Workshops that rebuild large two-stroke diesel engines need a portable ridge grinder for cylinder liners. Where the top piston ring turns back, it leaves a step in the worn wall. A new ring strikes this step and breaks. Pulling a liner to have it machined costs days, so fitters want to remove the step with the liner in the engine, the cylinder head off, the deck clear and the piston at bottom dead centre.

One fitter carries the tool to the engine, sets it up at the liner and drives it with the shop's slow drill. The bore is oily, and the work makes iron dust and grit. Between jobs the tool stands in a service chest.

Heights below are measured from the piston's crown at bottom dead centre.

| Item | Target or limit |
|---|---|
| Volume | 100 a year |
| Worn bore | 174.3 mm; the land above the step is up to 0.5 mm smaller in diameter |
| Ports | 12, evenly spaced, 26 mm wide, from the crown to 20 mm |
| Step; deck | at 171 mm; at 195 mm |
| Drill | 1/2 inch chuck, 275 to 400 rpm, up to 10 N m, pressed down with up to 150 N |
| Holding | does not turn in the oily bore at the drill's full torque |
| Result | step removed to within 0.1 mm of the wall below it, and for at least 1 mm above it |
| Height of the tool | 420 mm at most |
| Mass | 6 kg at most |
| Grinding time before bearings are changed | 300 hours |
| Works cost | 1,500 euros at most |

**Design reasoning**

## What the liner and the drill ask for

The step is always 171 mm above the crown, so the tool needs one exact height and no feed along the bore. It must stand on the bore's axis, and its fixed part must resist 10 N m on an oily wall. The drill is far too slow to grind directly: at 400 rpm a 40 mm disc has a rim speed of only 0.8 m/s. The disc must therefore spin much faster than it travels round the bore.

## Choices that set the layout

| Question | Taken | Rejected, and why |
|---|---|---|
| Where it stands | Drum inside the liner, on the crown | Plate on the deck: the bridge that carries the shaft would cross the path of the hanging spindle |
| Height | Fixed | Screw feed: the height limit leaves only 46 mm for its travel, nut and clamp, and the step never moves |
| Spinning the disc | From the drill, through gear and belts | Its own motor on the orbiting head: slip rings and a motor, against the cost limit |
| Step-up | Two stages | One gear pair of 11 to 1: even at module 0.8 with 17 teeth, the pinion's tips reach 89.2 mm from the axis; the wall is at 87.15 |
| Feed | The head's own mass | Spring: it presses the disc on the step before the disc is turning |

## Standing true in a worn bore

Two columns of hardened inserts, 120 degrees apart, lie on the 174.3 mm circle. They stand 11 and 122 mm above the rim, and so set the shaft parallel to the bore. The lower pair bears on the bridges between ports.

The third contact is a folding finger opposite them, 71 to 82 mm up, so that it loads both pairs. Three moving jaws would suit more bores, but need a mechanism where the shaft's bushes sit. With the finger folded back, the drum moves 0.6 mm towards it and passes the narrower land.

A cone-point M8 screw presses the finger out. At 4 N m it pushes with 4 / (0.2 × 0.008) = 2,500 N. After friction on the 45 degree ramp I count on 1,500 N at the wall, an estimate to be tested. Each insert column then carries 1,500 N too. At an oily friction of 0.08 the three hold 3 × 1,500 × 0.08 × 0.087 = 31 N m.

Two feet swing into ports and wedge under their roofs, which pulls the drum onto the crown before the clamp is tightened. Their ramps slope 4 degrees, or 0.07. That is half the 0.15 I expect of steel on iron, but close to the oily 0.08, so their hold is to be tested.

## Eleven turns of the disc for each orbit

The drill turns an arm round a fixed 73-tooth gear. A 20-tooth pinion on the arm rolls on it, giving 3.65. Pulleys of 54 and 18 mm add a factor of 3. The spindle makes 10.95 turns in its head for each orbit: 3,010 to 4,380 rpm, or 6.3 to 9.2 m/s at the rim. That is slow for CBN, so its cutting rate is to be tested.

If the full 10 N m goes through the gears, the tooth force is 10 / 0.0456 = 219 N, or about 219 / (17 × 1.25 × 0.3) = 34 MPa at the tooth root; C45 bears over 150. Three round belts, stretched 7.7 per cent, should slip at about 0.5 N m on the spindle if the disc jams.

The shaft runs in two oil-soaked bushes, 51 mm apart between centres. A ball thrust bearing under the arm takes the drill's push.

## A head that feeds itself and knows when to stop

The head pivots on the pinion's axis, so neither gear mesh nor belt length changes as it swings. Folded, its disc runs inside a 170 mm circle and clears the land. When the arm turns, the head flies outward; I estimate 45 N on the step at 400 rpm. At 275 rpm it is (275/400)² = 0.47 of that.

An acetal pad on a 10 mm rod follows the wall about 22 mm below the step. As the step goes, the pad meets the wall and ends the cut. A screw sets the pad against the disc's rim.

The disc has its full diameter from 170.5 to 172.5 mm, so it spans the step. A 0.5 kg counterweight stands opposite the head's position in the cut.

## Materials and processes at 100 a year

Mass decides the castings. The plain drum wall alone, 7 mm thick, would weigh 1.8 kg more in iron and take the tool from 5.2 to 7.0 kg. At this volume sand patterns pay, and die-casting tools do not.

| Pieces | Material | Process, and what it asks |
|---|---|---|
| Body, arm, head | Aluminium A356, T6 | Sand cast, machined, painted; draft, fillets, 2 to 3 mm stock on main faces |
| Fixed gear | Steel C45 | Turned, hobbed; hub smaller than the tooth roots |
| Pinion shaft | 16MnCr5 | Turned, hobbed, case-hardened, journal ground |
| Input shaft, spindle | 42CrMo4 | Turned from bar, seats ground |
| Pivot sleeve | Oil-soaked sintered bronze | Turned with keen tools, to keep the pores open |
| Large pulley | Aluminium 6061 | Turned, anodised; light, as it orbits |
| Small pulley, counterweight, spacer, nuts, follower knob and block | Free-cutting steel | Turned from bar |
| Rods, stem, handles | Steel C45 | Turned from bar; rods and stem cross-drilled in jigs |
| Latch feet | Steel C45 | Milled from flat bar; one shape for both sides |
| Finger | Steel C45 | Laser cut, land milled, hardened |
| Inserts | 16MnCr5 | Turned, case-hardened |
| Slingers; pad | Brass; acetal | Turned |
| Follower spring | Spring steel | Coiled |
| Plates | Aluminium 5052 | Laser cut, painted |

Bought: CBN disc, belts, sealed 688 spindle bearings, thrust bearing, bushes, screws, pins, circlips, snap rings, shims and wave washers.

## Building it from the drum up

1. Press the bushes into the body; fit inserts, latches, finger and clamp screw.
2. Press each foot's pin from inside the drum, against an anvil that reaches in through a 5 mm hole in the wall.
3. Seat and lock the fixed gear; lay in the thrust bearing.
4. Build the head with spindle, disc and follower.
5. Pin the arm to the shaft; fit the counterweight, then the head and its sleeve.
6. Add the pinion shaft, large pulley and belts.
7. Lower the shaft through the bushes while meshing the pinion; retain it with a shim and circlip.

## Check against the brief

| Target | Verdict |
|---|---|
| 100 a year | Met: no process needs high-volume tooling |
| Bore and narrower land | Met: contact circle 174.3 mm; passes with finger and head folded |
| Ports, step, deck | Met: feet reach 3.4 mm into the ports; disc spans 171 mm; the counterweight passes 7.5 mm above the deck |
| Drill | Met: 12 mm shank, 30 mm long; 10 N m twists its 11 mm core at 38 MPa, where 42CrMo4 bears over 200; 150 N is under 2 per cent of the thrust bearing's rating |
| Holding at 10 N m | To be tested; 31 N m calculated |
| Within 0.1 mm of the wall | To be tested in a worn liner at 275 and at 400 rpm before release: the follower rod bends and twists by up to 0.2 mm at 400 rpm and half that at 275, so the setting depends on speed; set 0.15 mm proud of the disc's rim while pushed inward to take up the rod's play, the pad should leave 0.15 − 0.1 = 0.05 mm at 275 rpm and let the disc cut 0.2 − 0.15 = 0.05 mm deep at 400 |
| 1 mm above the step | Met: 1.5 mm |
| 420 mm high | Met: 374 mm |
| 6 kg | To be weighed with the hood: 5.2 kg without it, which leaves 0.8 kg |
| 300 hours | To be tested; I estimate 430 for the lower spindle bearing, but the thrust bearing is unsealed: the 0.5 mm gap between gear and arm needs a seal, which isn't in the model yet |
| Iron dust and grit | Missed: the spindle bearings are sealed, but the gears run open, and nothing catches what falls on the crown and into the ports; a cover for both must be worked out before release |
| 1,500 euros | Not costed: quotes must settle it before release; served by having no second motor, sand castings, shared feet and fixed height |

Guarding is missed: gears, belts and disc run open. Warning plates do not replace a guard, and this needs a risk assessment before sale. Before release, and before any run under the drill, a hood must close off the whole orbit down to the deck, counterweight included.

The drum cannot carry the hood: the disc sweeps the bore from the wall to the gear's rim, and the arm sweeps over the gear. So it must stand on the deck, and go on after the clamp is tightened. It must clear the counterweight's 194 mm circle and the follower knob, whose top passes 90 mm above the deck. Still to be worked out are how it is held down and kept from turning on an oily deck, and, with the buyer, how much room there is round the liner. The model lacks this hood.

What I accept:

- The latches work at one height. Dressing more of the land means barring the piston up, with only the clamp holding.
- Another bore size needs shimmed or different inserts.
- The small pulley is only 4.5 cords across, so belts wear, and the arm must come off to change them; how long they last is to be tested.
- Some unbalance remains, an estimated 21 N at 400 rpm.
- The finger falls open outside the bore, and the head can swing the disc out to 140 mm from the axis; whether the service chest has that room is still to be asked of the buyer.

design.py (build123d, millimetres) builds the pieces and their assembly, and ends with product, the parts list, where each made piece names the folder of its shop programs. Its other words: bodies: what moves as one, the first standing still; joins: how the copies of a body hold; joints: a tree, each at 0 in the pose drawn; stops: copies that meet at the end of a range; couples: gears, screws, belts and cables; followers: pushed along until they touch; springs: their two ends; order: each copy with the way it comes from, and how far; show: about six seconds of the product at work; in_place: wound, tied or threaded where it sits; carries: the load of its use; yearly: how many are made in a year; spec: the ratings, loads, sizes and flows of such a product; tolerances: datums, sizes and fits that matter, by piece. Part 1 of 2:

FILE: design.py
"""Drill-driven orbital ridge grinder: a drum stands on the piston in a cylinder liner, and an arm carries a belt-driven disc round the liner's wear ridge."""
import math

from build123d import *


UP = (Align.CENTER, Align.CENTER, Align.MIN)
DOWN = (Align.CENTER, Align.CENTER, Align.MAX)
EDGE = 0.5  # chamfer of turned edges
RUN = 0.04  # play of a running fit, off the shaft
PRESS, PIN_PRESS, RING_PRESS = 0.04, 0.02, 0.01  # interference of a sleeve, a pin and a ball bearing's outer ring
DRAFT, RIDGE, STOCK = 1.5, 0.3, 2  # of the castings; flat faces rise to the parting, a narrow one by RIDGE
CAST_FILLET, CAST_ROUND = 3, 1.5

# The work is a two-stroke liner. The whole drum goes into it and stands with its faced rim on the piston's crown, at bottom dead centre: this is the depth stop.
# The ridge, where the top ring turns, is then 171 above the rim, at the disc, and the deck 195. Twelve ports, 26 wide, begin at the crown:
# the latch feet wedge under the roofs of two and draw the drum down on the piston, and the lower inserts bear on the bridges between
BORE_D, PORT_H = 174.3, 20

# Body: z = 0 is the rim, the axis is the drum's
DRUM_D, DRUM_H, TOP_DRAFT = 139, 134.5, 1  # the top slopes away from the parting, x = 0
WALL, ROOF, RIM_STOCK = 7, 8, 3
ROOM_W = 116  # across the flats inside, behind the latches
LUG_ANGLES = (-30, -150)
LUG_FACE, LUG_W, LUG_H = 86, 22, 22
UPPER_LUG_Z = 111
LUG_Z = (LUG_H / 2, UPPER_LUG_Z + LUG_H / 2)
RIB_W, RIB_REACH = 18, 82
BOSS_D, BOSS_TOP = 36, 183
LOBE_D, LOBE_Y = 26, -18
WEB_W, WEB_END = 20, 35
INNER_BOSS_D, INNER_BOSS_Z = 34, 95
BUSH_D, BUSH_L, BUSH_FLANGE_D, BUSH_FLANGE_T = 21, 15, 27, 3
BUSH_SEAT_Z = 155
LOCK_Z, LOCK_M, LOCK_L = 166, 8, 20  # the set screw that locks the gear, sunk clear of the disc's orbit
NAME_PAD_W, NAME_PAD_H, NAME_Y, NAME_Z = 50, 33, -70, 104
WARNING_AT = (38, 6)
BRACKET_W, BRACKET_FACE, BRACKET_Z, BRACKET_H = 25, 85, 10, 106
SLOT_W, SLOT_CORNER = 5.4, 2.5
SLOT_STEPS = ((70, 81), (75, 86))  # floor and top; the step leaves the clamp screw its thread behind, down to the cone

# Contact inserts
INSERT_D, INSERT_T, INSERT_CROWN = 14, 7, 0.1  # the face falls toward its rim, to lie on the bore
INSERT_CUP_D, INSERT_CUP_DEPTH, INSERT_ROOT = 11, 4.5, 0.8
INSERT_SEAT = math.sqrt(BORE_D ** 2 - INSERT_CUP_D ** 2) / 2 - INSERT_T
INSERT_M, INSERT_SCREW_L, INSERT_CLEAR, INSERT_SEAT_D, INSERT_HOLE_L = 4, 10, 4.5, 14.5, 11

# Latches: z = 0 of a rod is the underside of its head
LATCH_X, LATCH_D = 72, 10
LATCH_RUN = 0.08  # the rods' play in their long reamed bores
LATCH_BOSS_D, LATCH_BOSS_Z = 25, (34, 119)
LATCH_SEAT_Z = (LATCH_BOSS_Z[0] + STOCK, LATCH_BOSS_Z[1] - STOCK)
FLUTE_D, SCALLOP_D, NOTCH_X = 18, 20, -58
LATCH_END, FOOT_Z = -116, -111
LATCH_HEAD_D, LATCH_HEAD_H, HANDLE_Z = 13, 15, 9.5
LATCH_KNOB_D, LATCH_KNOB_Z = 16, (7, 11)
KNOB_SLOT_W, KNOB_SLOT_DEPTH = 2, 2  # for a long screwdriver; it lies along the foot, and so shows where that stands
WAVE_H, WAVE_T, SHIM_T = 0.85, 0.25, 0.5
LATCH_CLIP_Z = LATCH_SEAT_Z[0] - LATCH_SEAT_Z[1] - WAVE_H - SHIM_T
HANDLE_D, HANDLE_REACH, HANDLE_ANGLE = 9, 39, 77
HANDLE_PIN = 6
FOOT_HUB_D, FOOT_T = 12, 8
FOOT_L, FOOT_TIP_D, FOOT_RECESS_X, FOOT_RECESS_H = 30, 8, 65, 23  # the foot is parked in a recess of the rim
TOE_X, TOE_H, TOE_RAMP, TOE_BITE = 7, 20, 4, 25  # its toe rises behind the hub; the top is a self-locking ramp, level with the port's roof at TOE_BITE from the rod
FOOT_ANGLES, LATCH_WAYS = (98.5, 95), (1, -1)  # left and right: where the foot is parked, and the way it turns out
LATCH_SWING, LATCH_TIGHT = 40, (10.5, 24)  # from stop to stop; in the liner the left and the right ramp come tight sooner, 3.4 into their ports
STUB_D, CROSS_PIN_D, CROSS_PIN_L = 7, 3, 12  # the rods' ends, pinned in the feet and the follower block
PUNCH_HOLE_D, PUNCH_HOLE_L = 5, 16  # through the wall behind each foot: its pin is pressed from inside the drum, against an anvil outside
STOP_M, STOP_POINT, LATCH_STOP_L, LATCH_STOP_Z, LATCH_STOP_R = 5, 3.8, 8, -20, 4.2  # a set screw, whose point meets a flat on the rod at each end of the swing
LATCH_FLAT_L, LATCH_FLAT = 8, LATCH_STOP_R * math.cos(math.radians(LATCH_SWING / 2)) - STOP_POINT / 2 * math.sin(math.radians(LATCH_SWING / 2))

# Clamp: the finger folds upright, and a cone-point screw on its ramp presses it on the bore, opposite the lugs
FINGER_T, FINGER_L, FINGER_HUB_R, FINGER_LAND, FINGER_RAMP, FINGER_CROWN = 5, 57, 7, 12, 5, 40
FINGER_Y, FINGER_Z, FINGER_BORE, FINGER_HOLE, FINGER_M = 77.5, 26, 6, 6.1, 5
FINGER_STOP_Y, FINGER_STOP_D = 81, 3
FINGER_STOP_Z = FINGER_Z - FINGER_HUB_R - FINGER_STOP_D / 2
CLAMP_M, CLAMP_L, CLAMP_TIP, CLAMP_PITCH, CLAMP_TURNS = 8, 25, 2, 1.25, 2  # it stands backed off by CLAMP_TURNS
CLAMP_Z = FINGER_Z + FINGER_L - FINGER_RAMP  # its tip, when the finger meets the bore
CLAMP_FLOOR = CLAMP_Z - 2.5

# Gears
MODULE, PRESSURE_ANGLE, BACKLASH = 1.25, 20, 0.06  # backlash of each wheel
GEAR_TEETH, PINION_TEETH = 73, 20
CENTRES = MODULE * (GEAR_TEETH + PINION_TEETH) / 2
GEAR_W, PINION_W = 17, 18
GEAR_HUB_D, GEAR_HUB_L, GEAR_BORE, GEAR_FLAT = 28, 24, 16, 12.5
GEAR_FLAT_Z = (-GEAR_HUB_L, -10)
THRUST_D, THRUST_H, THRUST_BALL, THRUST_POCKET_D = 28, 9, 4.762, 29  # ball thrust bearing 51102, free in its pocket as the bushes guide the shaft
ARM_LIFT = 0.5
ARM_Z = BOSS_TOP + GEAR_W + ARM_LIFT

# Arm: z = 0 is the hub's underside, x points to the pivot
HUB_D, ARM_H = 31, 77
LEG_T, LOWER_LEG_Z, LEG_ROOT_W, LEG_END_D = 11, 29, 27, 32
FORK_Z, FORK_BOSS_Z, FORK_PAD_D = (41, 65), 27, 28
WEIGHT_ANGLE, WEIGHT_Z = 214, 23
WEIGHT_BOSS_D, WEIGHT_BOSS_END = 22, 33
HUB_PAD_W, HUB_PAD_Z, HUB_PAD_FACE = 10, (43, 64), 16.5  # on the far side of the hub
DRIVE_PIN_D, DRIVE_PIN_L, DRIVE_PIN_Z = 5, 28, 53
ARM_PLATE_X = 27
SWING_STOP_R, SWING_STOP_L, DOG_D, DOG_L = 11, 16, 3.5, 2.75  # a dog-point screw in the lower leg

# Input shaft: z = 0 is the underside of its collar
SHAFT_D, COLLAR_D, COLLAR_T = 17, 21, 1
JOURNAL_D, JOURNAL_TOP = 15, 1 - ARM_H
SHANK_D, SHANK_Z, SHANK_FLAT, SHANK_FLAT_L = 12, (66.5, 96.5), 5.5, 28  # three flats for a 1/2 inch drill chuck
MAIN_SHIM_T, MAIN_PLAY = 1, 0.6
SHAFT_CLIP_Z = INNER_BOSS_Z - BUSH_FLANGE_T - MAIN_SHIM_T - MAIN_PLAY - ARM_Z - ARM_H

# Counterweight, measured from the shaft's axis
STEM_D, STEM_START, STEM_PINS = 10, 16, (26, 86)
WEIGHT_D, WEIGHT_START, WEIGHT_END = 42, 47, 95
WEIGHT_PIN_D = 3.5
STEM_DEPTH = WEIGHT_BOSS_END - STEM_START + 1

# Head: z = 0 is its seat in the fork, the origin is the pivot, x points to the spindle
HEAD_Z, HEAD_T, HEAD_PAD = ARM_Z + FORK_Z[0], 23.8, 1.5
HEAD_PIVOT_D, HEAD_SPINDLE_D, HEAD_ROD_D = 34, 27, 22
SPINDLE_X, SPINDLE_BOSS_Z = 62, -10.5
ROD_R, ROD_ANGLE = 49, -29
SWING, CUT_SWING = (-50, 115), 112  # of the head, from straight out: folded to its stop it passes the ridge, and at CUT_SWING disc and pad meet the bore
SWING_GROOVE_W, SWING_GROOVE_DEPTH = 4, 3.5
SLEEVE_D, SLEEVE_FLANGE_D, SLEEVE_FLANGE_T = 14, 17, 2
SLEEVE_END_D = 13  # a slip fit in the lower leg, so that the fork springs open again after pressing and the head keeps its end play
COUNTER_D, COUNTER_RUN = 10, 0.06  # the pinion's shaft and its play, of which pressing the sleeve in takes 0.03 at the top

# Belt drive
CORD_D, GROOVE_D, BELT_PITCH, BELTS = 4, 4.3, 5.2, 3
LARGE_PITCH_D, SMALL_PITCH_D, PULLEY_LIP = 54, 18, 0.5
PULLEY_Z, FIRST_BELT = 210.5, 3.3  # underside of both rims, and the lowest belt above it
LARGE_RIM_W, LARGE_HUB_D = 16.5, 22
LARGE_HUB_L = PULLEY_Z - BOSS_TOP - PINION_W
BELT_Z = [FIRST_BELT + i * BELT_PITCH for i in range(BELTS)]
FLAT_DEPTH = 0.6  # of the flat on the pinion's shaft

# Spindle: z = 0 is the shoulder under the small pulley
BEARING_BORE, BEARING_D, BEARING_W, BEARING_INNER_D = 8, 16, 5, 10.6  # sealed ball bearing 688
SEAT_D = BEARING_BORE - 0.01  # the nut clamps the inner rings
PRELOAD_H, PRELOAD_T, PRELOAD_D = 0.9, 0.2, (12.8, 15.6)  # a wave washer lifts the upper outer ring, which slides, and so draws the lower one to its snap ring
SNAP_D, SNAP_T, SNAP_GROOVE_W, SNAP_GAP = (13, 16.5), 1.2, 1.3, 4  # two snap rings SB 16 are the shoulders of the head's through bore
SNAP_Z = (SPINDLE_BOSS_Z + BEARING_W, HEAD_T - BEARING_W - PRELOAD_H - SNAP_T)
SNAP_GROOVE_Z = (SNAP_Z[0] + SNAP_T - SNAP_GROOVE_W, SNAP_Z[1])
SLINGER_D, SLINGER_T = 17, 2
SLINGER_BORE, SLINGER_HUB_D, SLINGER_HUB_T = 8.1, 10.4, 0.5
SMALL_W = HEAD_Z + SPINDLE_BOSS_Z - SLINGER_T - PULLEY_Z  # the pulley fills the spindle up to the slinger
TOP_NUT_Z = HEAD_Z + HEAD_T + SLINGER_T - PULLEY_Z
SPINDLE_D = 11
SPINDLE_M, RELIEF_D, RELIEF_W = 6, 4.6, 2
TOMMY_D, TOMMY_Z, TOMMY_ANGLE = 4, -5, 50  # a bar in this hole holds the spindle while a nut is turned
GUARD_D, GUARD_Z, NECK_D = 19, (-28, -24.5), 10
DISC_D, DISC_T, DISC_BORE, DISC_Z = 40, 2.5, 6.35, -38  # a plated CBN wheel with a 1/4 inch bore
DISC_BEVEL = 0.5  # of its lower edge; it ends below the ridge, so that the full diameter cuts the ridge's step
NUT_D, TOP_NUT_L, DISC_NUT_L = 11, 10, 19
NUT_FLATS, NUT_FLAT_L = 9, 4  # for a spanner

# Follower: z = 0 is the top of the head, x points along the pad
ROD_D, FOLLOWER_ANGLE, BLOCK_Z = 10, 17.5, -116
KNOB_D, KNOB_H, LEVER_Z = 20, 20, 13
LEVER_D, LEVER_REACH, LEVER_PIN = 9, 26, 5
BLOCK_D, BLOCK_X, BLOCK_TAIL = 12, (-8, 11), 5
PAD_D, PAD_REACH, PAD_NOSE = 9.5, 30, 4
BLOCK_OFFSET = (BLOCK_D - ROD_D) / 2  # flush with the rod on the wall's side
SPIGOT_D, SPIGOT_END, PAD_BORE = 6, 24, 5.9  # the pad is pressed on a knurled spigot
SPRING_WIRE, SPRING_R, SPRING_TURNS, SPRING_PITCH, SPRING_LEG, SPRING_BEND = 1, 6.5, 4, 1.3, 2.5, 1
SPRING_POCKET_D, SPRING_POCKET_H, SPRING_HOLE, SPRING_HOLE_L = 15, 8, 1.2, 4
DEPTH_M, DEPTH_L, DEPTH_ARM = 5, 25, 16  # the depth screw, and its distance from the rod
DEPTH_BOSS_D, DEPTH_BOSS = 13, (8, 20.5)

# Plates
PLATE_T, PLATE_SIZE, ARM_PLATE_SIZE = 0.5, (46, 28), (26, 26)
PLATE_MARGIN, PLATE_CORNER, PLATE_HOLE = 3, 2, 2.3
TACK_D, TACK_L, TACK_DEPTH = 2, 4, 5  # shanks of the drive screws

# Circlips DIN 471 by shaft: groove diameter, groove width, thickness, ring's width, lug height
CIRCLIPS = {10: (9.6, 1.1, 1, 1.8, 3.3), 15: (14.3, 1.1, 1, 2.2, 3.6)}

ARM_ANGLE, HEAD_ANGLE = 202, -45


def polar(r, angle):
    return r * math.cos(math.radians(angle)), r * math.sin(math.radians(angle))


def radial(angle, r, z):
    """A plane at r from the z axis that looks outward; its y is up."""
    return Plane(origin=(*polar(r, angle), z), x_dir=(*polar(1, angle + 90), 0), z_dir=(*polar(1, angle), 0))


def stepped(start, *steps, edge=EDGE):
    """The (diameter, z) outline of a round piece from its steps (diameter, where it ends), with the outer corners chamfered."""
    points, sizes = [], [0, *(d for d, _ in steps), 0]
    for before, after, (d, end) in zip(sizes, sizes[2:], steps):
        low, high = (min(edge, (d - other) / 4, (end - start) / 3) for other in (before, after))
        points += [(d - 2 * low, start), (d, start + low)] if low > 0.25 else [(d, start + edge * (0 < low < 0.1))]
        points += [(d, end - high), (d - 2 * high, end)] if high > 0.25 else [(d, end)]
        start = end
    return points


def bored(d, start, end, edge=EDGE):
    """The outline of a bore with both mouths chamfered."""
    return [(d + 2 * edge, start), (d, start + edge), (d, end - edge), (d + 2 * edge, end)]


def section(outside, inside=None):
    """The half section between two outlines, to revolve."""
    inside = inside or [(0, outside[0][1]), (0, outside[-1][1])]
    with BuildSketch(Plane.XZ) as half:
        Polygon(*[(d / 2, z) for d, z in outside + inside[::-1]], align=None)
    return half.sketch


def plain(outline):
    with BuildPart() as piece:
        revolve(section(outline))
    return piece.part


def clip_groove(d, z, way):
    """The groove of a circlip that bears at z and lies above (1) or below (-1) it."""
    floor, width = CIRCLIPS[d][:2]
    return section([(d + 1, z), (d + 1, z + way * width)], [(floor, z), (floor, z + way * width)])


def drilled(d, depth, sink=0, angle=118):
    """What a drill takes out along -z: the hole, its point and a 90 degree countersink."""
    mouth = [(d, (d - sink) / 2), (sink, 0)] if sink else [(d, 0)]
    with BuildPart() as hole:
        revolve(section([(0.001, -depth - d / 2 / math.tan(math.radians(angle / 2))), (d, -depth), *mouth]))
    return hole.part


def plate_holes(size):
    return [Pos(i * (size[0] / 2 - PLATE_MARGIN), j * (size[1] / 2 - PLATE_MARGIN)) for i in (-1, 1) for j in (-1, 1)]


LUG_SEATS = [radial(angle, INSERT_SEAT, z) for angle in LUG_ANGLES for z in LUG_Z]
NAME_SEAT = radial(-90, -NAME_Y, NAME_Z)
WARNING_SEAT = Plane(Pos(0, 0, DRUM_H) * Rot(0, TOP_DRAFT, 0) * Location(WARNING_AT, 90))
ARM_PLATE_SEAT = Plane(origin=(ARM_PLATE_X, 0, ARM_H))
FINGER_AXIS = Plane.YZ.shift_origin((0, FINGER_Y, FINGER_Z))
FINGER_STOP_AXIS = Plane.YZ.shift_origin((0, FINGER_STOP_Y, FINGER_STOP_Z))
LATCH_AXES = [Pos(-turn * LATCH_X, 0, LATCH_SEAT_Z[1]) for turn in LATCH_WAYS]
LATCH_STOPS = [Plane(at * radial(angle + turn * LATCH_SWING / 2, LATCH_STOP_R, LATCH_STOP_Z).location) for at, angle, turn in zip(LATCH_AXES, FOOT_ANGLES, LATCH_WAYS)]
PUNCH_WAYS = [Plane(at * radial(angle + 90 * turn, 0, FOOT_Z).location) for at, angle, turn in zip(LATCH_AXES, FOOT_ANGLES, LATCH_WAYS)]  # z: along the foot's pin, out of the drum
SWING_SLACK = math.degrees((SWING_GROOVE_W - DOG_D) / 2 / SWING_STOP_R)
SWING_ARC = CenterArc((0, 0), SWING_STOP_R, 180 - SWING[1] + SWING_SLACK, SWING[1] - SWING[0] - 2 * SWING_SLACK).edge()
ROD_SEAT = Location((*polar(ROD_R, ROD_ANGLE), HEAD_T), FOLLOWER_ANGLE)
DEPTH_AXIS = Plane(ROD_SEAT * Pos(0, DEPTH_ARM) * radial(180, 0, LEVER_Z).location)  # z: from the lever to the screw's socket


# ---------------------------------------------------------------- castings

def drafted(z0, z1, *partings, angle=DRAFT):
    """A wide slab whose top and underside lean in along the normal of each parting plane."""
    lean = DRUM_D * math.tan(math.radians(angle))
    with BuildPart() as slab:
        Box(2 * DRUM_D, 2 * DRUM_D, 4 * BOSS_TOP)
        for parting in partings:
            with BuildSketch(Plane(origin=(0, 0, 0), x_dir=parting.z_dir, z_dir=parting.z_dir.cross(Vector(0, 0, 1)))):
                Polygon((-DRUM_D, z0 - lean), (DRUM_D, z0 + lean), (DRUM_D, z1 - lean), (-DRUM_D, z1 + lean), align=None)
            extrude(amount=DRUM_D, both=True, mode=Mode.INTERSECT)
    return slab.part


def body_slab(z0, z1):
    return drafted(z0, z1, Plane.YZ, -Plane.YZ, angle=TOP_DRAFT)


def web(width, reach):
    """The plan of a web along +y, whose end rises to the parting."""
    with BuildSketch() as plan:
        Polygon((-width / 2, 0), (width / 2, 0), (width / 2, reach - RIDGE), (0, reach), (-width / 2, reach - RIDGE), align=None)
    return plan.sketch


def drum_features():
    """What stands out of the drum: its plan, and the heights between which it stands at the parting."""
    lean = LATCH_X * math.tan(math.radians(TOP_DRAFT))
    with BuildSketch() as ribs:
        for angle in LUG_ANGLES:
            with Locations(polar(RIB_REACH / 2, angle)):
                SlotOverall(RIB_REACH, RIB_W, rotation=angle)
    with BuildSketch() as lugs:
        for angle in LUG_ANGLES:
            Rectangle(LUG_FACE + STOCK, LUG_W, rotation=angle, align=(Align.MIN, Align.CENTER))
    with BuildSketch() as latch_bosses:
        with PolarLocations(LATCH_X, 2):
            Circle(LATCH_BOSS_D / 2)
    with BuildSketch() as bracket:
        add(web(BRACKET_W, BRACKET_FACE))
        fillet(bracket.vertices().group_by(Axis.Y)[-2], CAST_ROUND)
    return [(ribs.sketch, -RIM_STOCK, DRUM_H), (lugs.sketch, -RIM_STOCK, LUG_H + lean), (lugs.sketch, UPPER_LUG_Z - lean, DRUM_H),
            (latch_bosses.sketch, LATCH_BOSS_Z[0] - lean, LATCH_BOSS_Z[1] + lean), (bracket.sketch, BRACKET_Z, BRACKET_H)]


def drum_room():
    """The hollow of the drum, with the boss for the lower bush hanging in it."""
    with BuildPart() as room:
        with BuildSketch(Plane.XZ) as half:
            Polygon((0, -20), (DRUM_D / 2 - WALL, -20), (DRUM_D / 2 - WALL, DRUM_H - ROOF), (INNER_BOSS_D / 2, DRUM_H - ROOF),
                    (INNER_BOSS_D / 2, INNER_BOSS_Z - STOCK), (0, INNER_BOSS_Z - STOCK), align=None)
            fillet(half.vertices().group_by(Axis.Y)[-1], 2 * CAST_FILLET)
        revolve()
        with BuildSketch(Plane.XZ) as side:  # flats behind the latches; the wall leans in under the handle's notch
            Polygon((-ROOM_W / 2, -20), (ROOM_W / 2, -20), (ROOM_W / 2, DRUM_H - ROOF), (NOTCH_X + 11, DRUM_H - ROOF), (-ROOM_W / 2, LATCH_SEAT_Z[1] - 30), align=None)
            fillet(side.vertices().group_by(Axis.Y)[-1], 2 * CAST_FILLET)
        extrude(amount=DRUM_D / 2, both=True, mode=Mode.INTERSECT)
    return room.part


def gear_boss():
    """With a lobe in front and a web behind; its fillet runs out just under the drum's top."""
    with BuildPart() as boss:
        Box(BOSS_D + 12, 2 * WEB_END + 12, STOCK, align=DOWN)
        with BuildSketch() as plan:
            Circle(BOSS_D / 2)
            with Locations((0, LOBE_Y)):
                Circle(LOBE_D / 2)
            add(web(WEB_W, WEB_END))
            fillet([v for v in plan.vertices() if abs(v.X) > 1 and abs(v.Y) > 1 and abs(v.Y - LOBE_Y) > 1], CAST_ROUND)
        extrude(amount=BOSS_TOP / 2)
        fillet(boss.faces().filter_by(Axis.Z).sort_by(Axis.Z)[1].inner_wires()[0].edges(), CAST_FILLET + 1)
    return Pos(0, 0, DRUM_H - 0.5) * boss.part & body_slab(0, BOSS_TOP + STOCK)

def body_casting():
    """Solid, as the pattern is; a core takes out the room."""
    with BuildPart() as body:
        for feature, z0, z1 in drum_features():
            with BuildPart():
                with BuildSketch() as plan:
                    Circle(DRUM_D / 2)
                    add(feature)
                    fillet([v for v in plan.vertices() if abs(math.hypot(v.X, v.Y) - DRUM_D / 2) < 0.01 and abs(v.Y) > 1], CAST_FILLET + 1)
                extrude(amount=BOSS_TOP, both=True)
                add(body_slab(z0, z1), mode=Mode.INTERSECT)
        fillet([e for e in body.edges() if e.bounding_box().min.Z > DRUM_H - 2 and DRUM_D / 3 < math.hypot(e.center().X, e.center().Y) < LUG_FACE], CAST_ROUND)
        add(gear_boss())
        with BuildSketch(NAME_SEAT):  # pad for the nameplate
            RectangleRounded(NAME_PAD_W, NAME_PAD_H, CAST_ROUND)
        extrude(amount=-8, taper=-20)
    return body.part

def make_body():
    with BuildPart() as body:
        add(body_casting())
        add(drum_room(), mode=Mode.SUBTRACT)
        Box(2 * DRUM_D, 2 * DRUM_D, BOSS_TOP, align=UP, mode=Mode.INTERSECT)
        Cylinder(INNER_BOSS_D, INNER_BOSS_Z, align=UP, mode=Mode.SUBTRACT)
        with Locations(*[radial(angle, LUG_FACE, DRUM_H / 2) for angle in LUG_ANGLES]):
            Box(LUG_W + 2, 2 * DRUM_H, 2 * STOCK, align=UP, mode=Mode.SUBTRACT)
        revolve(section(bored(BUSH_D, INNER_BOSS_Z, BUSH_SEAT_Z)), mode=Mode.SUBTRACT)
        revolve(section([(GEAR_HUB_D, BUSH_SEAT_Z), *bored(GEAR_HUB_D, BUSH_SEAT_Z, BOSS_TOP)[2:]]), mode=Mode.SUBTRACT)
        with Locations(radial(90, WEB_END, LOCK_Z)):
            Cylinder(LOCK_M / 2, WEB_END, align=DOWN, mode=Mode.SUBTRACT)
        with PolarLocations(LATCH_X, 2):
            Cylinder(LATCH_D / 2, DRUM_H, align=UP, mode=Mode.SUBTRACT)
            Cylinder(FLUTE_D / 2, LATCH_SEAT_Z[0], align=UP, mode=Mode.SUBTRACT)
        with Locations(*[(side * (FOOT_RECESS_X + FLUTE_D / 2), 0) for side in LATCH_WAYS]):
            Box(FLUTE_D, FOOT_L, FOOT_RECESS_H, align=(Align.CENTER, Align.MIN, Align.MIN), mode=Mode.SUBTRACT)
        with Locations(*PUNCH_WAYS):
            Cylinder(PUNCH_HOLE_D / 2, PUNCH_HOLE_L, align=DOWN, mode=Mode.SUBTRACT)
        with Locations(*LATCH_STOPS):
            Cylinder(STOP_M / 2, LATCH_BOSS_D / 2, align=UP, mode=Mode.SUBTRACT)
        with BuildSketch(Plane.XY.offset(LATCH_SEAT_Z[1])):  # scallop for the knob, notch for the handle
            with Locations((LATCH_X, 0)):
                Circle(SCALLOP_D / 2)
            with Locations((NOTCH_X, -SCALLOP_D / 2)):
                RectangleRounded(2 * SCALLOP_D, DRUM_D / 2, SCALLOP_D / 2, align=(Align.MAX, Align.MIN))
        extrude(amount=DRUM_H, mode=Mode.SUBTRACT)
        with Locations(*LUG_SEATS):
            Cylinder(INSERT_SEAT_D / 2, INSERT_T, align=UP, mode=Mode.SUBTRACT)
            add(drilled(INSERT_M, INSERT_HOLE_L), mode=Mode.SUBTRACT)
        for floor, top in SLOT_STEPS:
            with BuildSketch(radial(90, floor, top)):  # the finger's slot
                RectangleRounded(SLOT_W, 2 * top, SLOT_CORNER, align=(Align.CENTER, Align.MAX))
            extrude(amount=BRACKET_FACE, mode=Mode.SUBTRACT)
        with Locations(FINGER_AXIS):
            Cylinder(FINGER_BORE / 2, BRACKET_W, align=DOWN, mode=Mode.SUBTRACT)
            Cylinder(FINGER_M / 2, BRACKET_W, align=UP, mode=Mode.SUBTRACT)
        with Locations(FINGER_STOP_AXIS):
            Cylinder(FINGER_STOP_D / 2, 2 * BRACKET_W, mode=Mode.SUBTRACT)
        with Locations((0, FINGER_Y, BRACKET_H)):
            add(drilled(CLAMP_M, BRACKET_H - CLAMP_FLOOR), mode=Mode.SUBTRACT)
        with Locations(*[seat * hole for seat in (NAME_SEAT, WARNING_SEAT) for hole in plate_holes(PLATE_SIZE)]):
            add(drilled(TACK_D, TACK_DEPTH), mode=Mode.SUBTRACT)
    return body.part


def arm_half(parting):
    with BuildPart() as half:
        with Locations((0, 0, -2 * STOCK)):
            Cylinder(HUB_D / 2, ARM_H + 2 * LEG_T, align=UP, rotation=(0, 0, 180))
        for z0, z1 in ((LOWER_LEG_Z, LOWER_LEG_Z + LEG_T), (ARM_H - LEG_T, ARM_H + 2 * STOCK)):
            with BuildPart() as leg:
                extrude(belted((0, 0, LEG_ROOT_W), (CENTRES, 0, LEG_END_D)), 2 * ARM_H, dir=(0, 0, 1))
                add(drafted(z0, z1, parting), mode=Mode.INTERSECT)
                fillet([e for e in leg.edges() if e.bounding_box().size.Z < 2], CAST_ROUND)
        fillet([e for e in half.edges() if abs(math.hypot((e @ 0.5).X, (e @ 0.5).Y) - HUB_D / 2) < 0.01 and 1 < e.center().Z < ARM_H + LEG_T and (e @ 0.5).X > 0.1], CAST_FILLET)
        for z0, z1 in ((FORK_BOSS_Z - STOCK, FORK_Z[0] + STOCK), (FORK_Z[1] - STOCK, ARM_H)):
            with BuildPart():  # pads round the pivot
                with Locations((CENTRES, 0)):
                    Cylinder(FORK_PAD_D / 2, ARM_H + 1, align=UP)
                add(drafted(z0, z1, parting), mode=Mode.INTERSECT)
        add(drafted(-STOCK, ARM_H + STOCK, parting), mode=Mode.INTERSECT)
        with Locations(parting):
            Box(3 * BOSS_TOP, 3 * BOSS_TOP, BOSS_TOP, align=UP, mode=Mode.INTERSECT)
    return half.part


def arm_casting():
    with BuildPart() as arm:
        add([arm_half(Plane.XZ), arm_half(-Plane.XZ)])
        with Locations(radial(WEIGHT_ANGLE, 0, WEIGHT_Z)):
            Cylinder(WEIGHT_BOSS_D / 2, WEIGHT_BOSS_END, align=UP)
        with BuildSketch(radial(WEIGHT_ANGLE, HUB_PAD_FACE, sum(HUB_PAD_Z) / 2)):
            RectangleRounded(HUB_PAD_W, HUB_PAD_Z[1] - HUB_PAD_Z[0], CAST_FILLET)
        extrude(amount=-5, taper=-10)
    return arm.part


def make_arm():
    with BuildPart() as arm:
        add(arm_casting())
        Box(DRUM_D + HUB_D, DRUM_D, ARM_H, align=UP, mode=Mode.INTERSECT)
        for z0, z1 in ((0, FORK_BOSS_Z), FORK_Z):
            with Locations((CENTRES, 0, z0)):
                Cylinder(LEG_END_D / 2 + 2, z1 - z0, align=UP, mode=Mode.SUBTRACT)
        revolve(section(bored(SHAFT_D, 0, ARM_H)), mode=Mode.SUBTRACT)
        with Locations((CENTRES, 0, ARM_H)):
            add(drilled(SLEEVE_D, ARM_H - FORK_Z[1], sink=SLEEVE_D + 2 * EDGE), mode=Mode.SUBTRACT)
            Cylinder(SLEEVE_END_D / 2, ARM_H, align=DOWN, mode=Mode.SUBTRACT)
        with Locations((CENTRES - SWING_STOP_R, 0)):
            Cylinder(STOP_M / 2, FORK_Z[0], align=UP, mode=Mode.SUBTRACT)
        with Locations(radial(180, 0, DRIVE_PIN_Z)):
            Cylinder(DRIVE_PIN_D / 2, HUB_D + 8, mode=Mode.SUBTRACT)
        with Locations(radial(WEIGHT_ANGLE, WEIGHT_BOSS_END, WEIGHT_Z)):
            add(drilled(STEM_D, STEM_DEPTH), mode=Mode.SUBTRACT)
        with Locations(radial(WEIGHT_ANGLE, STEM_PINS[0], WEIGHT_Z)):
            Cylinder(WEIGHT_PIN_D / 2, WEIGHT_BOSS_D + 1, rotation=(0, 90, 0), mode=Mode.SUBTRACT)
        with Locations(*[ARM_PLATE_SEAT * hole for hole in plate_holes(ARM_PLATE_SIZE)]):
            add(drilled(TACK_D, TACK_DEPTH), mode=Mode.SUBTRACT)
    return arm.part


def belted(*circles):
    """The outline drawn tight round circles (x, y, diameter) that are given anticlockwise."""
    with BuildSketch() as outline:
        corners = []
        for (x0, y0, d0), (x1, y1, d1) in zip(circles, circles[1:] + circles[:1]):
            out = math.degrees(math.atan2(y1 - y0, x1 - x0) - math.acos((d0 - d1) / 2 / math.hypot(x1 - x0, y1 - y0)))
            corners += [Vector(x, y) + Vector(polar(d / 2, out)) for x, y, d in ((x0, y0, d0), (x1, y1, d1))]
        with BuildLine():
            for a, b, c in zip(corners[::2], corners[1::2], corners[2::2] + corners[:1]):
                Line(a, b)
                TangentArc(b, c, tangent=b - a)
        make_face()
    return outline.sketch


def head_casting():
    rod, spindle = (*polar(ROD_R, ROD_ANGLE), HEAD_ROD_D), (SPINDLE_X, 0, HEAD_SPINDLE_D)
    parting = Plane.XY.offset(HEAD_T / 2)
    with BuildPart() as head:
        with BuildSketch(parting):
            add(belted((0, 0, HEAD_PIVOT_D), rod, spindle))
        extrude(amount=HEAD_T / 2 - HEAD_PAD, both=True, taper=DRAFT)
        fillet([e for e in head.edges().filter_by(Plane.XY) if abs(e.center().Z - HEAD_T / 2) > 1], CAST_ROUND)
        with BuildSketch(parting):  # pads for the fork and the rod's circlip
            Circle(HEAD_PIVOT_D / 2 - 0.2)
            with Locations(rod[:2]):
                Circle(HEAD_ROD_D / 2 - 1.5)
        extrude(amount=HEAD_T / 2 + STOCK, both=True, taper=DRAFT)
        with BuildSketch(parting):  # one pad for slinger and knob
            add(belted(*[(x, y, d - 1) for x, y, d in (rod, spindle)]))
        extrude(amount=HEAD_T / 2 + STOCK, taper=DRAFT)
        with BuildSketch(parting):
            with Locations(spindle[:2]):
                Circle(HEAD_SPINDLE_D / 2 - 0.2)
        extrude(amount=SPINDLE_BOSS_Z - STOCK - HEAD_T / 2, taper=DRAFT)
        with BuildSketch(Plane(ROD_SEAT * Pos(-DEPTH_BOSS[0], DEPTH_ARM, -3))):  # boss for the depth screw
            Rectangle(DEPTH_BOSS[1] + STOCK + 0.5 - DEPTH_BOSS[0], DEPTH_BOSS_D + 1, align=(Align.MAX, Align.CENTER))
        extrude(amount=3 + LEVER_Z + DEPTH_BOSS_D / 2, taper=DRAFT)
        fillet(head.edges().group_by(Axis.Z)[-1].filter_by(Axis((0, 0, 0), DEPTH_AXIS.z_dir)), DEPTH_BOSS_D / 2 - 0.3)
    return head.part


SPINDLE_BORE = [*bored(BEARING_D - RING_PRESS, SPINDLE_BOSS_Z, 0)[:2], (BEARING_D - RING_PRESS, SNAP_Z[1]), (BEARING_D, SNAP_Z[1]), *bored(BEARING_D, 0, HEAD_T)[2:]]


def make_head():
    with BuildPart() as head:
        add(head_casting())
        with BuildSketch(Plane.XY.offset(HEAD_T)):  # the pads are faced
            Circle(HEAD_PIVOT_D / 2)
            add(belted((*polar(ROD_R, ROD_ANGLE), HEAD_ROD_D), (SPINDLE_X, 0, HEAD_SPINDLE_D)))
        extrude(amount=STOCK, mode=Mode.SUBTRACT)
        with Locations((0, 0), (SPINDLE_X, 0, SPINDLE_BOSS_Z)):
            Cylinder(HEAD_PIVOT_D / 2, STOCK, align=DOWN, mode=Mode.SUBTRACT)
        with Locations(polar(ROD_R, ROD_ANGLE)):
            Cylinder(HEAD_ROD_D / 2, STOCK, align=DOWN, mode=Mode.SUBTRACT)
        with Locations(DEPTH_AXIS.offset(DEPTH_BOSS[1])):  # seat of the lock nut
            Box(2 * DEPTH_BOSS_D, 2 * LEVER_Z, 2 * STOCK, align=UP, mode=Mode.SUBTRACT)
        Cylinder(SLEEVE_D / 2, 3 * HEAD_T, mode=Mode.SUBTRACT)
        with Locations((SPINDLE_X, 0)):
            add(plain(SPINDLE_BORE), mode=Mode.SUBTRACT)
        with Locations(*[(SPINDLE_X, 0, z) for z in SNAP_GROOVE_Z]):
            Cylinder(SNAP_D[1] / 2, SNAP_GROOVE_W, align=UP, mode=Mode.SUBTRACT)
        with Locations(ROD_SEAT):
            Cylinder(ROD_D / 2, 3 * HEAD_T, mode=Mode.SUBTRACT)
            with Locations((SPRING_R, -SPRING_BEND)):
                add(drilled(SPRING_HOLE, SPRING_HOLE_L), mode=Mode.SUBTRACT)
        with Locations(DEPTH_AXIS):
            Cylinder(DEPTH_M / 2, DEPTH_L, align=UP, mode=Mode.SUBTRACT)
        with BuildSketch():  # the groove's ends stop the swing
            SlotArc(SWING_ARC, SWING_GROOVE_W)
        extrude(amount=SWING_GROOVE_DEPTH, mode=Mode.SUBTRACT)
    return head.part


# ---------------------------------------------------------------- gears and shafts

def tooth_gaps(teeth):
    """The gaps of an involute wheel, with a tooth on +x."""
    pitch = MODULE * teeth / 2
    base, root = pitch * math.cos(math.radians(PRESSURE_ANGLE)), pitch - 1.25 * MODULE
    involute = lambda r: math.sqrt(r * r - base * base) / base - math.acos(base / r)
    half = lambda r: math.degrees(math.pi / 2 / teeth + BACKLASH / 2 / pitch - involute(pitch) + involute(r))
    low = max(base, root + 0.3 * MODULE)
    flank = [polar(r, half(r)) for r in (low + (pitch + 1.1 * MODULE - low) * i / 4 for i in range(5))]
    floor = polar(root, 0.55 * half(low))
    with BuildSketch(mode=Mode.PRIVATE) as gap:
        with BuildLine():
            Spline(*flank)
            Line(floor, flank[0])
            mirror(about=Plane.XZ)
            for x, y in (floor, flank[-1]):
                Line((x, y), (x, -y))
        make_face()
    with BuildSketch() as gaps:
        with PolarLocations(0, teeth, start_angle=180 / teeth):
            add(gap.sketch)
    return gaps.sketch


GEAR = stepped(-GEAR_HUB_L, (GEAR_HUB_D - RUN, 0), (MODULE * (GEAR_TEETH + 2), GEAR_W), edge=0.3)
THRUST_SEAT = GEAR_W + ARM_LIFT - THRUST_H
GEAR_INSIDE = [(GEAR_BORE, -GEAR_HUB_L), (GEAR_BORE, THRUST_SEAT), (THRUST_POCKET_D, THRUST_SEAT), (THRUST_POCKET_D, GEAR_W)]


def make_fixed_gear():
    with BuildPart() as gear:
        revolve(section(GEAR, GEAR_INSIDE))
        extrude(tooth_gaps(GEAR_TEETH), GEAR_W, dir=(0, 0, 1), mode=Mode.SUBTRACT)
        with Locations((0, GEAR_FLAT, GEAR_FLAT_Z[0])):  # flat for the lock screw
            Box(GEAR_HUB_D, 5, GEAR_FLAT_Z[1] - GEAR_FLAT_Z[0], align=(Align.CENTER, Align.MIN, Align.MIN), mode=Mode.SUBTRACT)
    return gear.part


SHAFT = stepped(SHAFT_CLIP_Z - 4, (JOURNAL_D - RUN, JOURNAL_TOP), (SHAFT_D - RUN / 2, 0), (COLLAR_D, COLLAR_T), (SHAFT_D, SHANK_Z[0]), (SHANK_D, SHANK_Z[1]))


def make_input_shaft():
    with BuildPart() as shaft:
        revolve(section(SHAFT))
        revolve(clip_groove(JOURNAL_D, SHAFT_CLIP_Z, -1), mode=Mode.SUBTRACT)
        with Locations((0, 0, SHANK_Z[1] - SHANK_FLAT_L)), PolarLocations(SHANK_FLAT, 3):
            Box(2, SHANK_D, SHANK_FLAT_L, align=(Align.MIN, Align.CENTER, Align.MIN), mode=Mode.SUBTRACT)
        with Locations(radial(0, 0, DRIVE_PIN_Z - ARM_H)):
            Cylinder(DRIVE_PIN_D / 2, COLLAR_D, mode=Mode.SUBTRACT)
    return shaft.part


PINION_CLIP_Z = ARM_Z + ARM_H + SLEEVE_FLANGE_T + SHIM_T - BOSS_TOP
PINION = stepped(0, (MODULE * (PINION_TEETH + 2), PINION_W), (COUNTER_D - COUNTER_RUN, PINION_CLIP_Z + 3), edge=0.3)
PINION_FLAT_Z, PINION_FLAT_L = PINION_W + 5, 6


def make_pinion_shaft():
    with BuildPart() as pinion:
        revolve(section(PINION))
        fillet(pinion.edges().filter_by_position(Axis.Z, PINION_W, PINION_W).sort_by(SortBy.RADIUS)[0], EDGE)
        extrude(tooth_gaps(PINION_TEETH), PINION_W, dir=(0, 0, 1), mode=Mode.SUBTRACT)
        revolve(clip_groove(COUNTER_D, PINION_CLIP_Z, 1), mode=Mode.SUBTRACT)
        with Locations(radial(0, COUNTER_D / 2 - FLAT_DEPTH, PINION_FLAT_Z)):
            Box(COUNTER_D, PINION_FLAT_L, 2, align=UP, mode=Mode.SUBTRACT)
    return pinion.part


SLEEVE = stepped(FORK_BOSS_Z - ARM_H, (SLEEVE_END_D - RUN / 2, FORK_Z[0] + 1 - ARM_H), (SLEEVE_D - RUN, FORK_Z[1] + 1 - ARM_H), (SLEEVE_D + PRESS, 0), (SLEEVE_FLANGE_D, SLEEVE_FLANGE_T), edge=0.3)
SLEEVE_INSIDE = bored(COUNTER_D, SLEEVE[0][1], SLEEVE[-1][1], 0.3)


def make_pivot_sleeve():
    with BuildPart() as sleeve:
        revolve(section(SLEEVE, SLEEVE_INSIDE))
    return sleeve.part


def pulley(outside, inside, pitch_d):
    with BuildPart() as wheel:
        revolve(section(outside, inside))
        with Locations(*[(0, 0, z) for z in BELT_Z]):
            Torus((pitch_d - CORD_D + GROOVE_D) / 2, GROOVE_D / 2, mode=Mode.SUBTRACT)
    return wheel.part


LARGE = stepped(-LARGE_HUB_L, (LARGE_HUB_D, 0), (LARGE_PITCH_D + PULLEY_LIP, LARGE_RIM_W), edge=0.3)
LARGE_INSIDE = bored(COUNTER_D, -LARGE_HUB_L, LARGE_RIM_W)
LARGE_SCREW_M, LARGE_SCREW_L, LARGE_SCREW_Z = 5, 6, PINION_FLAT_Z - PINION_W - LARGE_HUB_L

SMALL = stepped(0, (SMALL_PITCH_D + PULLEY_LIP, SMALL_W), edge=0.3)
SMALL_INSIDE = bored(BEARING_BORE, 0, SMALL_W, 0.3)


def make_large_pulley():
    with BuildPart() as wheel:
        add(pulley(LARGE, LARGE_INSIDE, LARGE_PITCH_D))
        with Locations(radial(0, 0, LARGE_SCREW_Z)):  # set screw
            Cylinder(LARGE_SCREW_M / 2, LARGE_HUB_D, align=UP, mode=Mode.SUBTRACT)
    return wheel.part


def make_small_pulley():
    return pulley(SMALL, SMALL_INSIDE, SMALL_PITCH_D)

# ---------------------------------------------------------------- spindle

DISC_THREAD, TOP_THREAD = (DISC_Z - DISC_T - 12, DISC_Z - DISC_T + 0.5), (TOP_NUT_Z - 0.5, TOP_NUT_Z + TOP_NUT_L - 0.5)
SPINDLE = stepped(DISC_THREAD[0], (SPINDLE_M, DISC_THREAD[1] - RELIEF_W), (RELIEF_D, DISC_THREAD[1]), (DISC_BORE - RUN / 2, DISC_Z), (NECK_D, GUARD_Z[0]), (GUARD_D, GUARD_Z[1]),
                  (SPINDLE_D, 0), (BEARING_BORE + PIN_PRESS, SMALL_W), (SEAT_D, TOP_THREAD[0]), (RELIEF_D, TOP_THREAD[0] + RELIEF_W), (SPINDLE_M, TOP_THREAD[1]))


def make_spindle():
    with BuildPart() as spindle:
        revolve(section(SPINDLE))
        with Locations(radial(TOMMY_ANGLE, 0, TOMMY_Z)):
            Cylinder(TOMMY_D / 2, SPINDLE_D + 1, mode=Mode.SUBTRACT)
    return spindle.part


SPACER_L = HEAD_T - SPINDLE_BOSS_Z - 2 * BEARING_W
INNER_SPACER = stepped(0, (SLINGER_HUB_D, SPACER_L), edge=0)
SLINGER = stepped(0, (SLINGER_HUB_D, SLINGER_HUB_T), (SLINGER_D, SLINGER_T), edge=0)


def collar(outline, bore):
    with BuildPart() as piece:
        revolve(section(outline))
        Hole(bore / 2)
    return piece.part


def make_inner_spacer():
    return collar(INNER_SPACER, SLINGER_BORE)


def make_slinger():
    return collar(SLINGER, SLINGER_BORE)


TOP_NUT = stepped(0, (NUT_D, TOP_NUT_L))
DISC_NUT = stepped(0, (NUT_D + 3, 3), (NUT_D, DISC_NUT_L))


def round_nut(outline):
    with BuildPart() as nut:
        revolve(section(outline))
        Hole(SPINDLE_M / 2)
        with Locations((0, 0, outline[-1][1])), PolarLocations(NUT_FLATS / 2, 2):
            Box(2, NUT_D, NUT_FLAT_L, align=(Align.MIN, Align.CENTER, Align.MAX), mode=Mode.SUBTRACT)
    return nut.part


def make_preload_nut():
    return round_nut(TOP_NUT)


def make_disc_nut():
    return round_nut(DISC_NUT)


# ---------------------------------------------------------------- counterweight

STEM = stepped(STEM_START, (STEM_D - RUN, WEIGHT_END))
WEIGHT = stepped(WEIGHT_START, (WEIGHT_D, WEIGHT_END), edge=1.5)
WEIGHT_INSIDE = bored(STEM_D, WEIGHT_START, WEIGHT_END)


def make_weight_stem():
    with BuildPart() as stem:
        revolve(section(STEM))
        with Locations(*[radial(0, 0, z) for z in STEM_PINS]):
            Cylinder(WEIGHT_PIN_D / 2, STEM_D + 1, mode=Mode.SUBTRACT)
    return stem.part


def make_counterweight():
    with BuildPart() as weight:
        revolve(section(WEIGHT, WEIGHT_INSIDE))
        with Locations(radial(0, 0, STEM_PINS[1])):
            Cylinder(WEIGHT_PIN_D / 2, WEIGHT_D + 1, mode=Mode.SUBTRACT)
    return weight.part


# ---------------------------------------------------------------- latches, follower and finger

def peg(d, reach, pin, across):
    """The outline of a handle pressed through a round piece: a knurled pin, a 45 degree neck that seats in a countersink, and the grip."""
    neck = across / 2 - 1
    return [(pin - 0.6, 1 - across / 2), (pin + PIN_PRESS, 1.8 - across / 2), (pin + PIN_PRESS, neck + PIN_PRESS / 2), (d, neck + (d - pin) / 2), (d, reach - 1), (d - 2, reach)]


def peg_hole(pin, across, angle, z):
    """The reamed cross hole for such a handle."""
    return radial(angle, across / 2, z) * drilled(pin, across + 1, sink=pin + 2)


HANDLE = peg(HANDLE_D, HANDLE_REACH, HANDLE_PIN, LATCH_HEAD_D)
LEVER = peg(LEVER_D, LEVER_REACH, LEVER_PIN, KNOB_D)
HANDLE_ROD = stepped(LATCH_END, (STUB_D - RUN, FOOT_Z + FOOT_T / 2), (LATCH_D - LATCH_RUN, 0), (LATCH_HEAD_D, LATCH_HEAD_H))
KNOB_ROD = stepped(LATCH_END, (STUB_D - RUN, FOOT_Z + FOOT_T / 2), (LATCH_D - LATCH_RUN, 0), (LATCH_HEAD_D, LATCH_KNOB_Z[0]), (LATCH_KNOB_D, LATCH_KNOB_Z[1]))


def make_latch_handle():
    return plain(HANDLE)


RAMP_AT = Location((TOE_BITE, 0, PORT_H - (LATCH_SEAT_Z[1] + FOOT_Z - FOOT_T / 2)), (0, TOE_RAMP, 0))


def make_latch_foot():
    with BuildPart() as foot:
        extrude(belted((0, 0, FOOT_HUB_D), (FOOT_L, 0, FOOT_TIP_D)), TOE_H, dir=(0, 0, 1))
        with Locations((0, 0, FOOT_T)):
            Box(2 * TOE_X, FOOT_L, TOE_H, align=UP, mode=Mode.SUBTRACT)
        with Locations(RAMP_AT):
            Box(2 * FOOT_L, FOOT_L, TOE_H, align=UP, mode=Mode.SUBTRACT)
        Hole(STUB_D / 2)
        with Locations(radial(90, 0, FOOT_T / 2)):
            Cylinder(CROSS_PIN_D / 2, FOOT_HUB_D + 1, mode=Mode.SUBTRACT)
    return foot.part


def make_follower_lever():
    return plain(LEVER)


def latch_rod(outline):
    with BuildPart() as rod:
        revolve(section(outline))
        revolve(clip_groove(LATCH_D, LATCH_CLIP_Z, -1), mode=Mode.SUBTRACT)
        with Locations(radial(0, LATCH_FLAT, LATCH_STOP_Z)):
            Box(LATCH_D, LATCH_FLAT_L, LATCH_D, align=UP, mode=Mode.SUBTRACT)
        with Locations(radial(90, 0, FOOT_Z)):
            Cylinder(CROSS_PIN_D / 2, LATCH_D, mode=Mode.SUBTRACT)
    return rod.part


def make_knob_rod():
    with BuildPart() as rod:
        add(latch_rod(KNOB_ROD))
        with Locations((0, 0, LATCH_KNOB_Z[1])):
            Box(2 * LATCH_KNOB_D, KNOB_SLOT_W, KNOB_SLOT_DEPTH, align=DOWN, mode=Mode.SUBTRACT)
    return rod.part


def make_handle_rod():
    with BuildPart() as rod:
        add(latch_rod(HANDLE_ROD))
        add(peg_hole(HANDLE_PIN, LATCH_HEAD_D, HANDLE_ANGLE - FOOT_ANGLES[0], HANDLE_Z), mode=Mode.SUBTRACT)
    return rod.part


ROD = stepped(BLOCK_Z - BLOCK_D / 2 + 1, (STUB_D - RUN, BLOCK_Z + BLOCK_D / 2), (ROD_D - RUN, KNOB_H - 2))
ROD_CLIP_Z = -HEAD_T - 0.2


def make_follower_rod():
    with BuildPart() as rod:
        revolve(section(ROD))
        revolve(clip_groove(ROD_D, ROD_CLIP_Z, -1), mode=Mode.SUBTRACT)
        with Locations(radial(90, 0, LEVER_Z)):
            Cylinder(LEVER_PIN / 2, ROD_D + 1, mode=Mode.SUBTRACT)
        with Locations(radial(90, 0, BLOCK_Z)):
            Cylinder(CROSS_PIN_D / 2, ROD_D + 1, mode=Mode.SUBTRACT)
    return rod.part


KNOB = stepped(0, (KNOB_D, KNOB_H))
KNOB_INSIDE = [(SPRING_POCKET_D, 0), (SPRING_POCKET_D, SPRING_POCKET_H), (ROD_D, SPRING_POCKET_H), (ROD_D, KNOB_H - 1.5), (0, KNOB_H - 1.5), (0, KNOB_H)]


def make_follower_knob():
    with BuildPart() as knob:
        revolve(section(KNOB, KNOB_INSIDE))
        add(peg_hole(LEVER_PIN, KNOB_D, 90, LEVER_Z), mode=Mode.SUBTRACT)
        with Locations((SPRING_R, SPRING_BEND, SPRING_POCKET_H)):
            add(drilled(SPRING_HOLE, SPRING_HOLE_L), rotation=(180, 0, 0), mode=Mode.SUBTRACT)
    return knob.part


BLOCK = [(BLOCK_D, BLOCK_X[0])] + stepped(BLOCK_X[0], (BLOCK_D, BLOCK_X[1]), (SPIGOT_D, SPIGOT_END), edge=1)[2:]


def make_follower_block():
    with BuildPart() as block:
        revolve(section(BLOCK))
        fillet(block.edges().group_by(Axis.Z)[0], BLOCK_TAIL)
        Cylinder(CROSS_PIN_D / 2, BLOCK_D + 1, rotation=(0, 90, 0), mode=Mode.SUBTRACT)
        with Locations((-BLOCK_OFFSET, 0)):
            Cylinder(STUB_D / 2, BLOCK_D + 1, rotation=(90, 0, 0), mode=Mode.SUBTRACT)
    return block.part


PAD = stepped(BLOCK_X[1], (PAD_D, PAD_REACH), edge=0.3)[:-2] + [(PAD_D, PAD_REACH)]


def make_follower_pad():
    with BuildPart() as pad:
        revolve(section(PAD))
        fillet(pad.edges().group_by(Axis.Z)[-1], PAD_NOSE)
        with Locations((0, 0, BLOCK_X[1])):
            add(drilled(PAD_BORE, SPIGOT_END - BLOCK_X[1] + 0.5), rotation=(180, 0, 0), mode=Mode.SUBTRACT)
    return pad.part


SPRING_Z = (SPRING_POCKET_H - SPRING_TURNS * SPRING_PITCH) / 2


def make_follower_spring():
    """Turns the lever against the depth screw; one leg stands in the head, one in the knob."""
    with BuildLine() as wire:
        coil = Helix(SPRING_PITCH, SPRING_TURNS * SPRING_PITCH, SPRING_R, center=(0, 0, SPRING_Z))
        for end, way in ((0, -1), (1, 1)):
            bend = TangentArc(coil @ end, coil @ end + Vector(0, (coil % 0).Y, 1 - (coil % 0).Z) * way * SPRING_BEND, tangent=(coil % end) * way)
            Line(bend @ 1, bend @ 1 + (bend % 1) * (SPRING_LEG + SPRING_Z - SPRING_BEND))
    with BuildPart() as spring:
        with BuildSketch(Plane(origin=wire.wire() @ 0, z_dir=wire.wire() % 0)):
            Circle(SPRING_WIRE / 2)
        sweep(path=wire.wire())
    return spring.part


LAND_Y = FINGER_Y - BORE_D / 2


def finger_outline(land=LAND_Y):
    """A taper from the hub to the 45 degree ramp for the clamp screw; the land under its tip bears on the bore."""
    ramp = (FINGER_L - FINGER_RAMP, -CLAMP_TIP / 2)
    with BuildSketch() as outline:
        with BuildLine():
            hub = CenterArc((0, 0), FINGER_HUB_R, 81, 189)
            Polyline(hub @ 1, (FINGER_L / 2, -FINGER_HUB_R), (FINGER_L - FINGER_LAND, land), (FINGER_L, land), (FINGER_L, ramp[1] - FINGER_RAMP), ramp, hub @ 0)
        make_face()
        fillet([v for v in outline.vertices() if v.X > FINGER_L - FINGER_RAMP - 1], 1)
    return outline.sketch


def make_finger():
    with BuildPart() as finger:
        extrude(finger_outline(), FINGER_T, dir=(0, 0, 1))
        Hole(FINGER_HOLE / 2)
        with Locations((0, LAND_Y + FINGER_CROWN, FINGER_T / 2)):  # the land is crowned, so that its edges stay off the wall
            Cylinder(FINGER_CROWN, 3 * FINGER_L, rotation=(0, 90, 0), mode=Mode.INTERSECT)
    return finger.part


INSERT = stepped(0, (INSERT_D, INSERT_T - INSERT_CROWN), edge=0.3)
INSERT_INSIDE = [(INSERT_CLEAR, 0), (INSERT_CLEAR, INSERT_T - INSERT_CUP_DEPTH), (INSERT_CUP_D, INSERT_T - INSERT_CUP_DEPTH), (INSERT_CUP_D, INSERT_T)]


def make_contact_insert():
    with BuildPart() as insert:
        revolve(section(INSERT, INSERT_INSIDE))
        fillet(insert.edges().filter_by_position(Axis.Z, 1, INSERT_T - 1).filter_by(GeomType.CIRCLE).sort_by(SortBy.RADIUS)[-1], INSERT_ROOT)
    return insert.part


def plate(size):
    with BuildPart() as sheet:
        with BuildSketch():
            RectangleRounded(*size, PLATE_CORNER)
            with Locations(*plate_holes(size)):
                Circle(PLATE_HOLE / 2, mode=Mode.SUBTRACT)
        extrude(amount=PLATE_T)
    return sheet.part


def make_plate():
    return plate(PLATE_SIZE)


def make_arm_plate():
    return plate(ARM_PLATE_SIZE)


# ---------------------------------------------------------------- bought parts

def ring(bore, outside, height):
    with BuildPart() as part:
        Cylinder(outside / 2, height, align=UP)
        Hole(bore / 2)
    return part.part


def make_disc():
    return collar([(DISC_D - 2 * DISC_BEVEL, 0), (DISC_D, DISC_BEVEL), (DISC_D, DISC_T)], DISC_BORE)


def socketed(outline, key, depth):
    """A screw with a hexagon socket in its top."""
    with BuildPart() as screw:
        revolve(section(outline))
        with BuildSketch(Plane.XY.offset(outline[-1][1])):
            RegularPolygon(key / 2, 6, major_radius=False)
        extrude(amount=-depth, mode=Mode.SUBTRACT)
    return screw.part
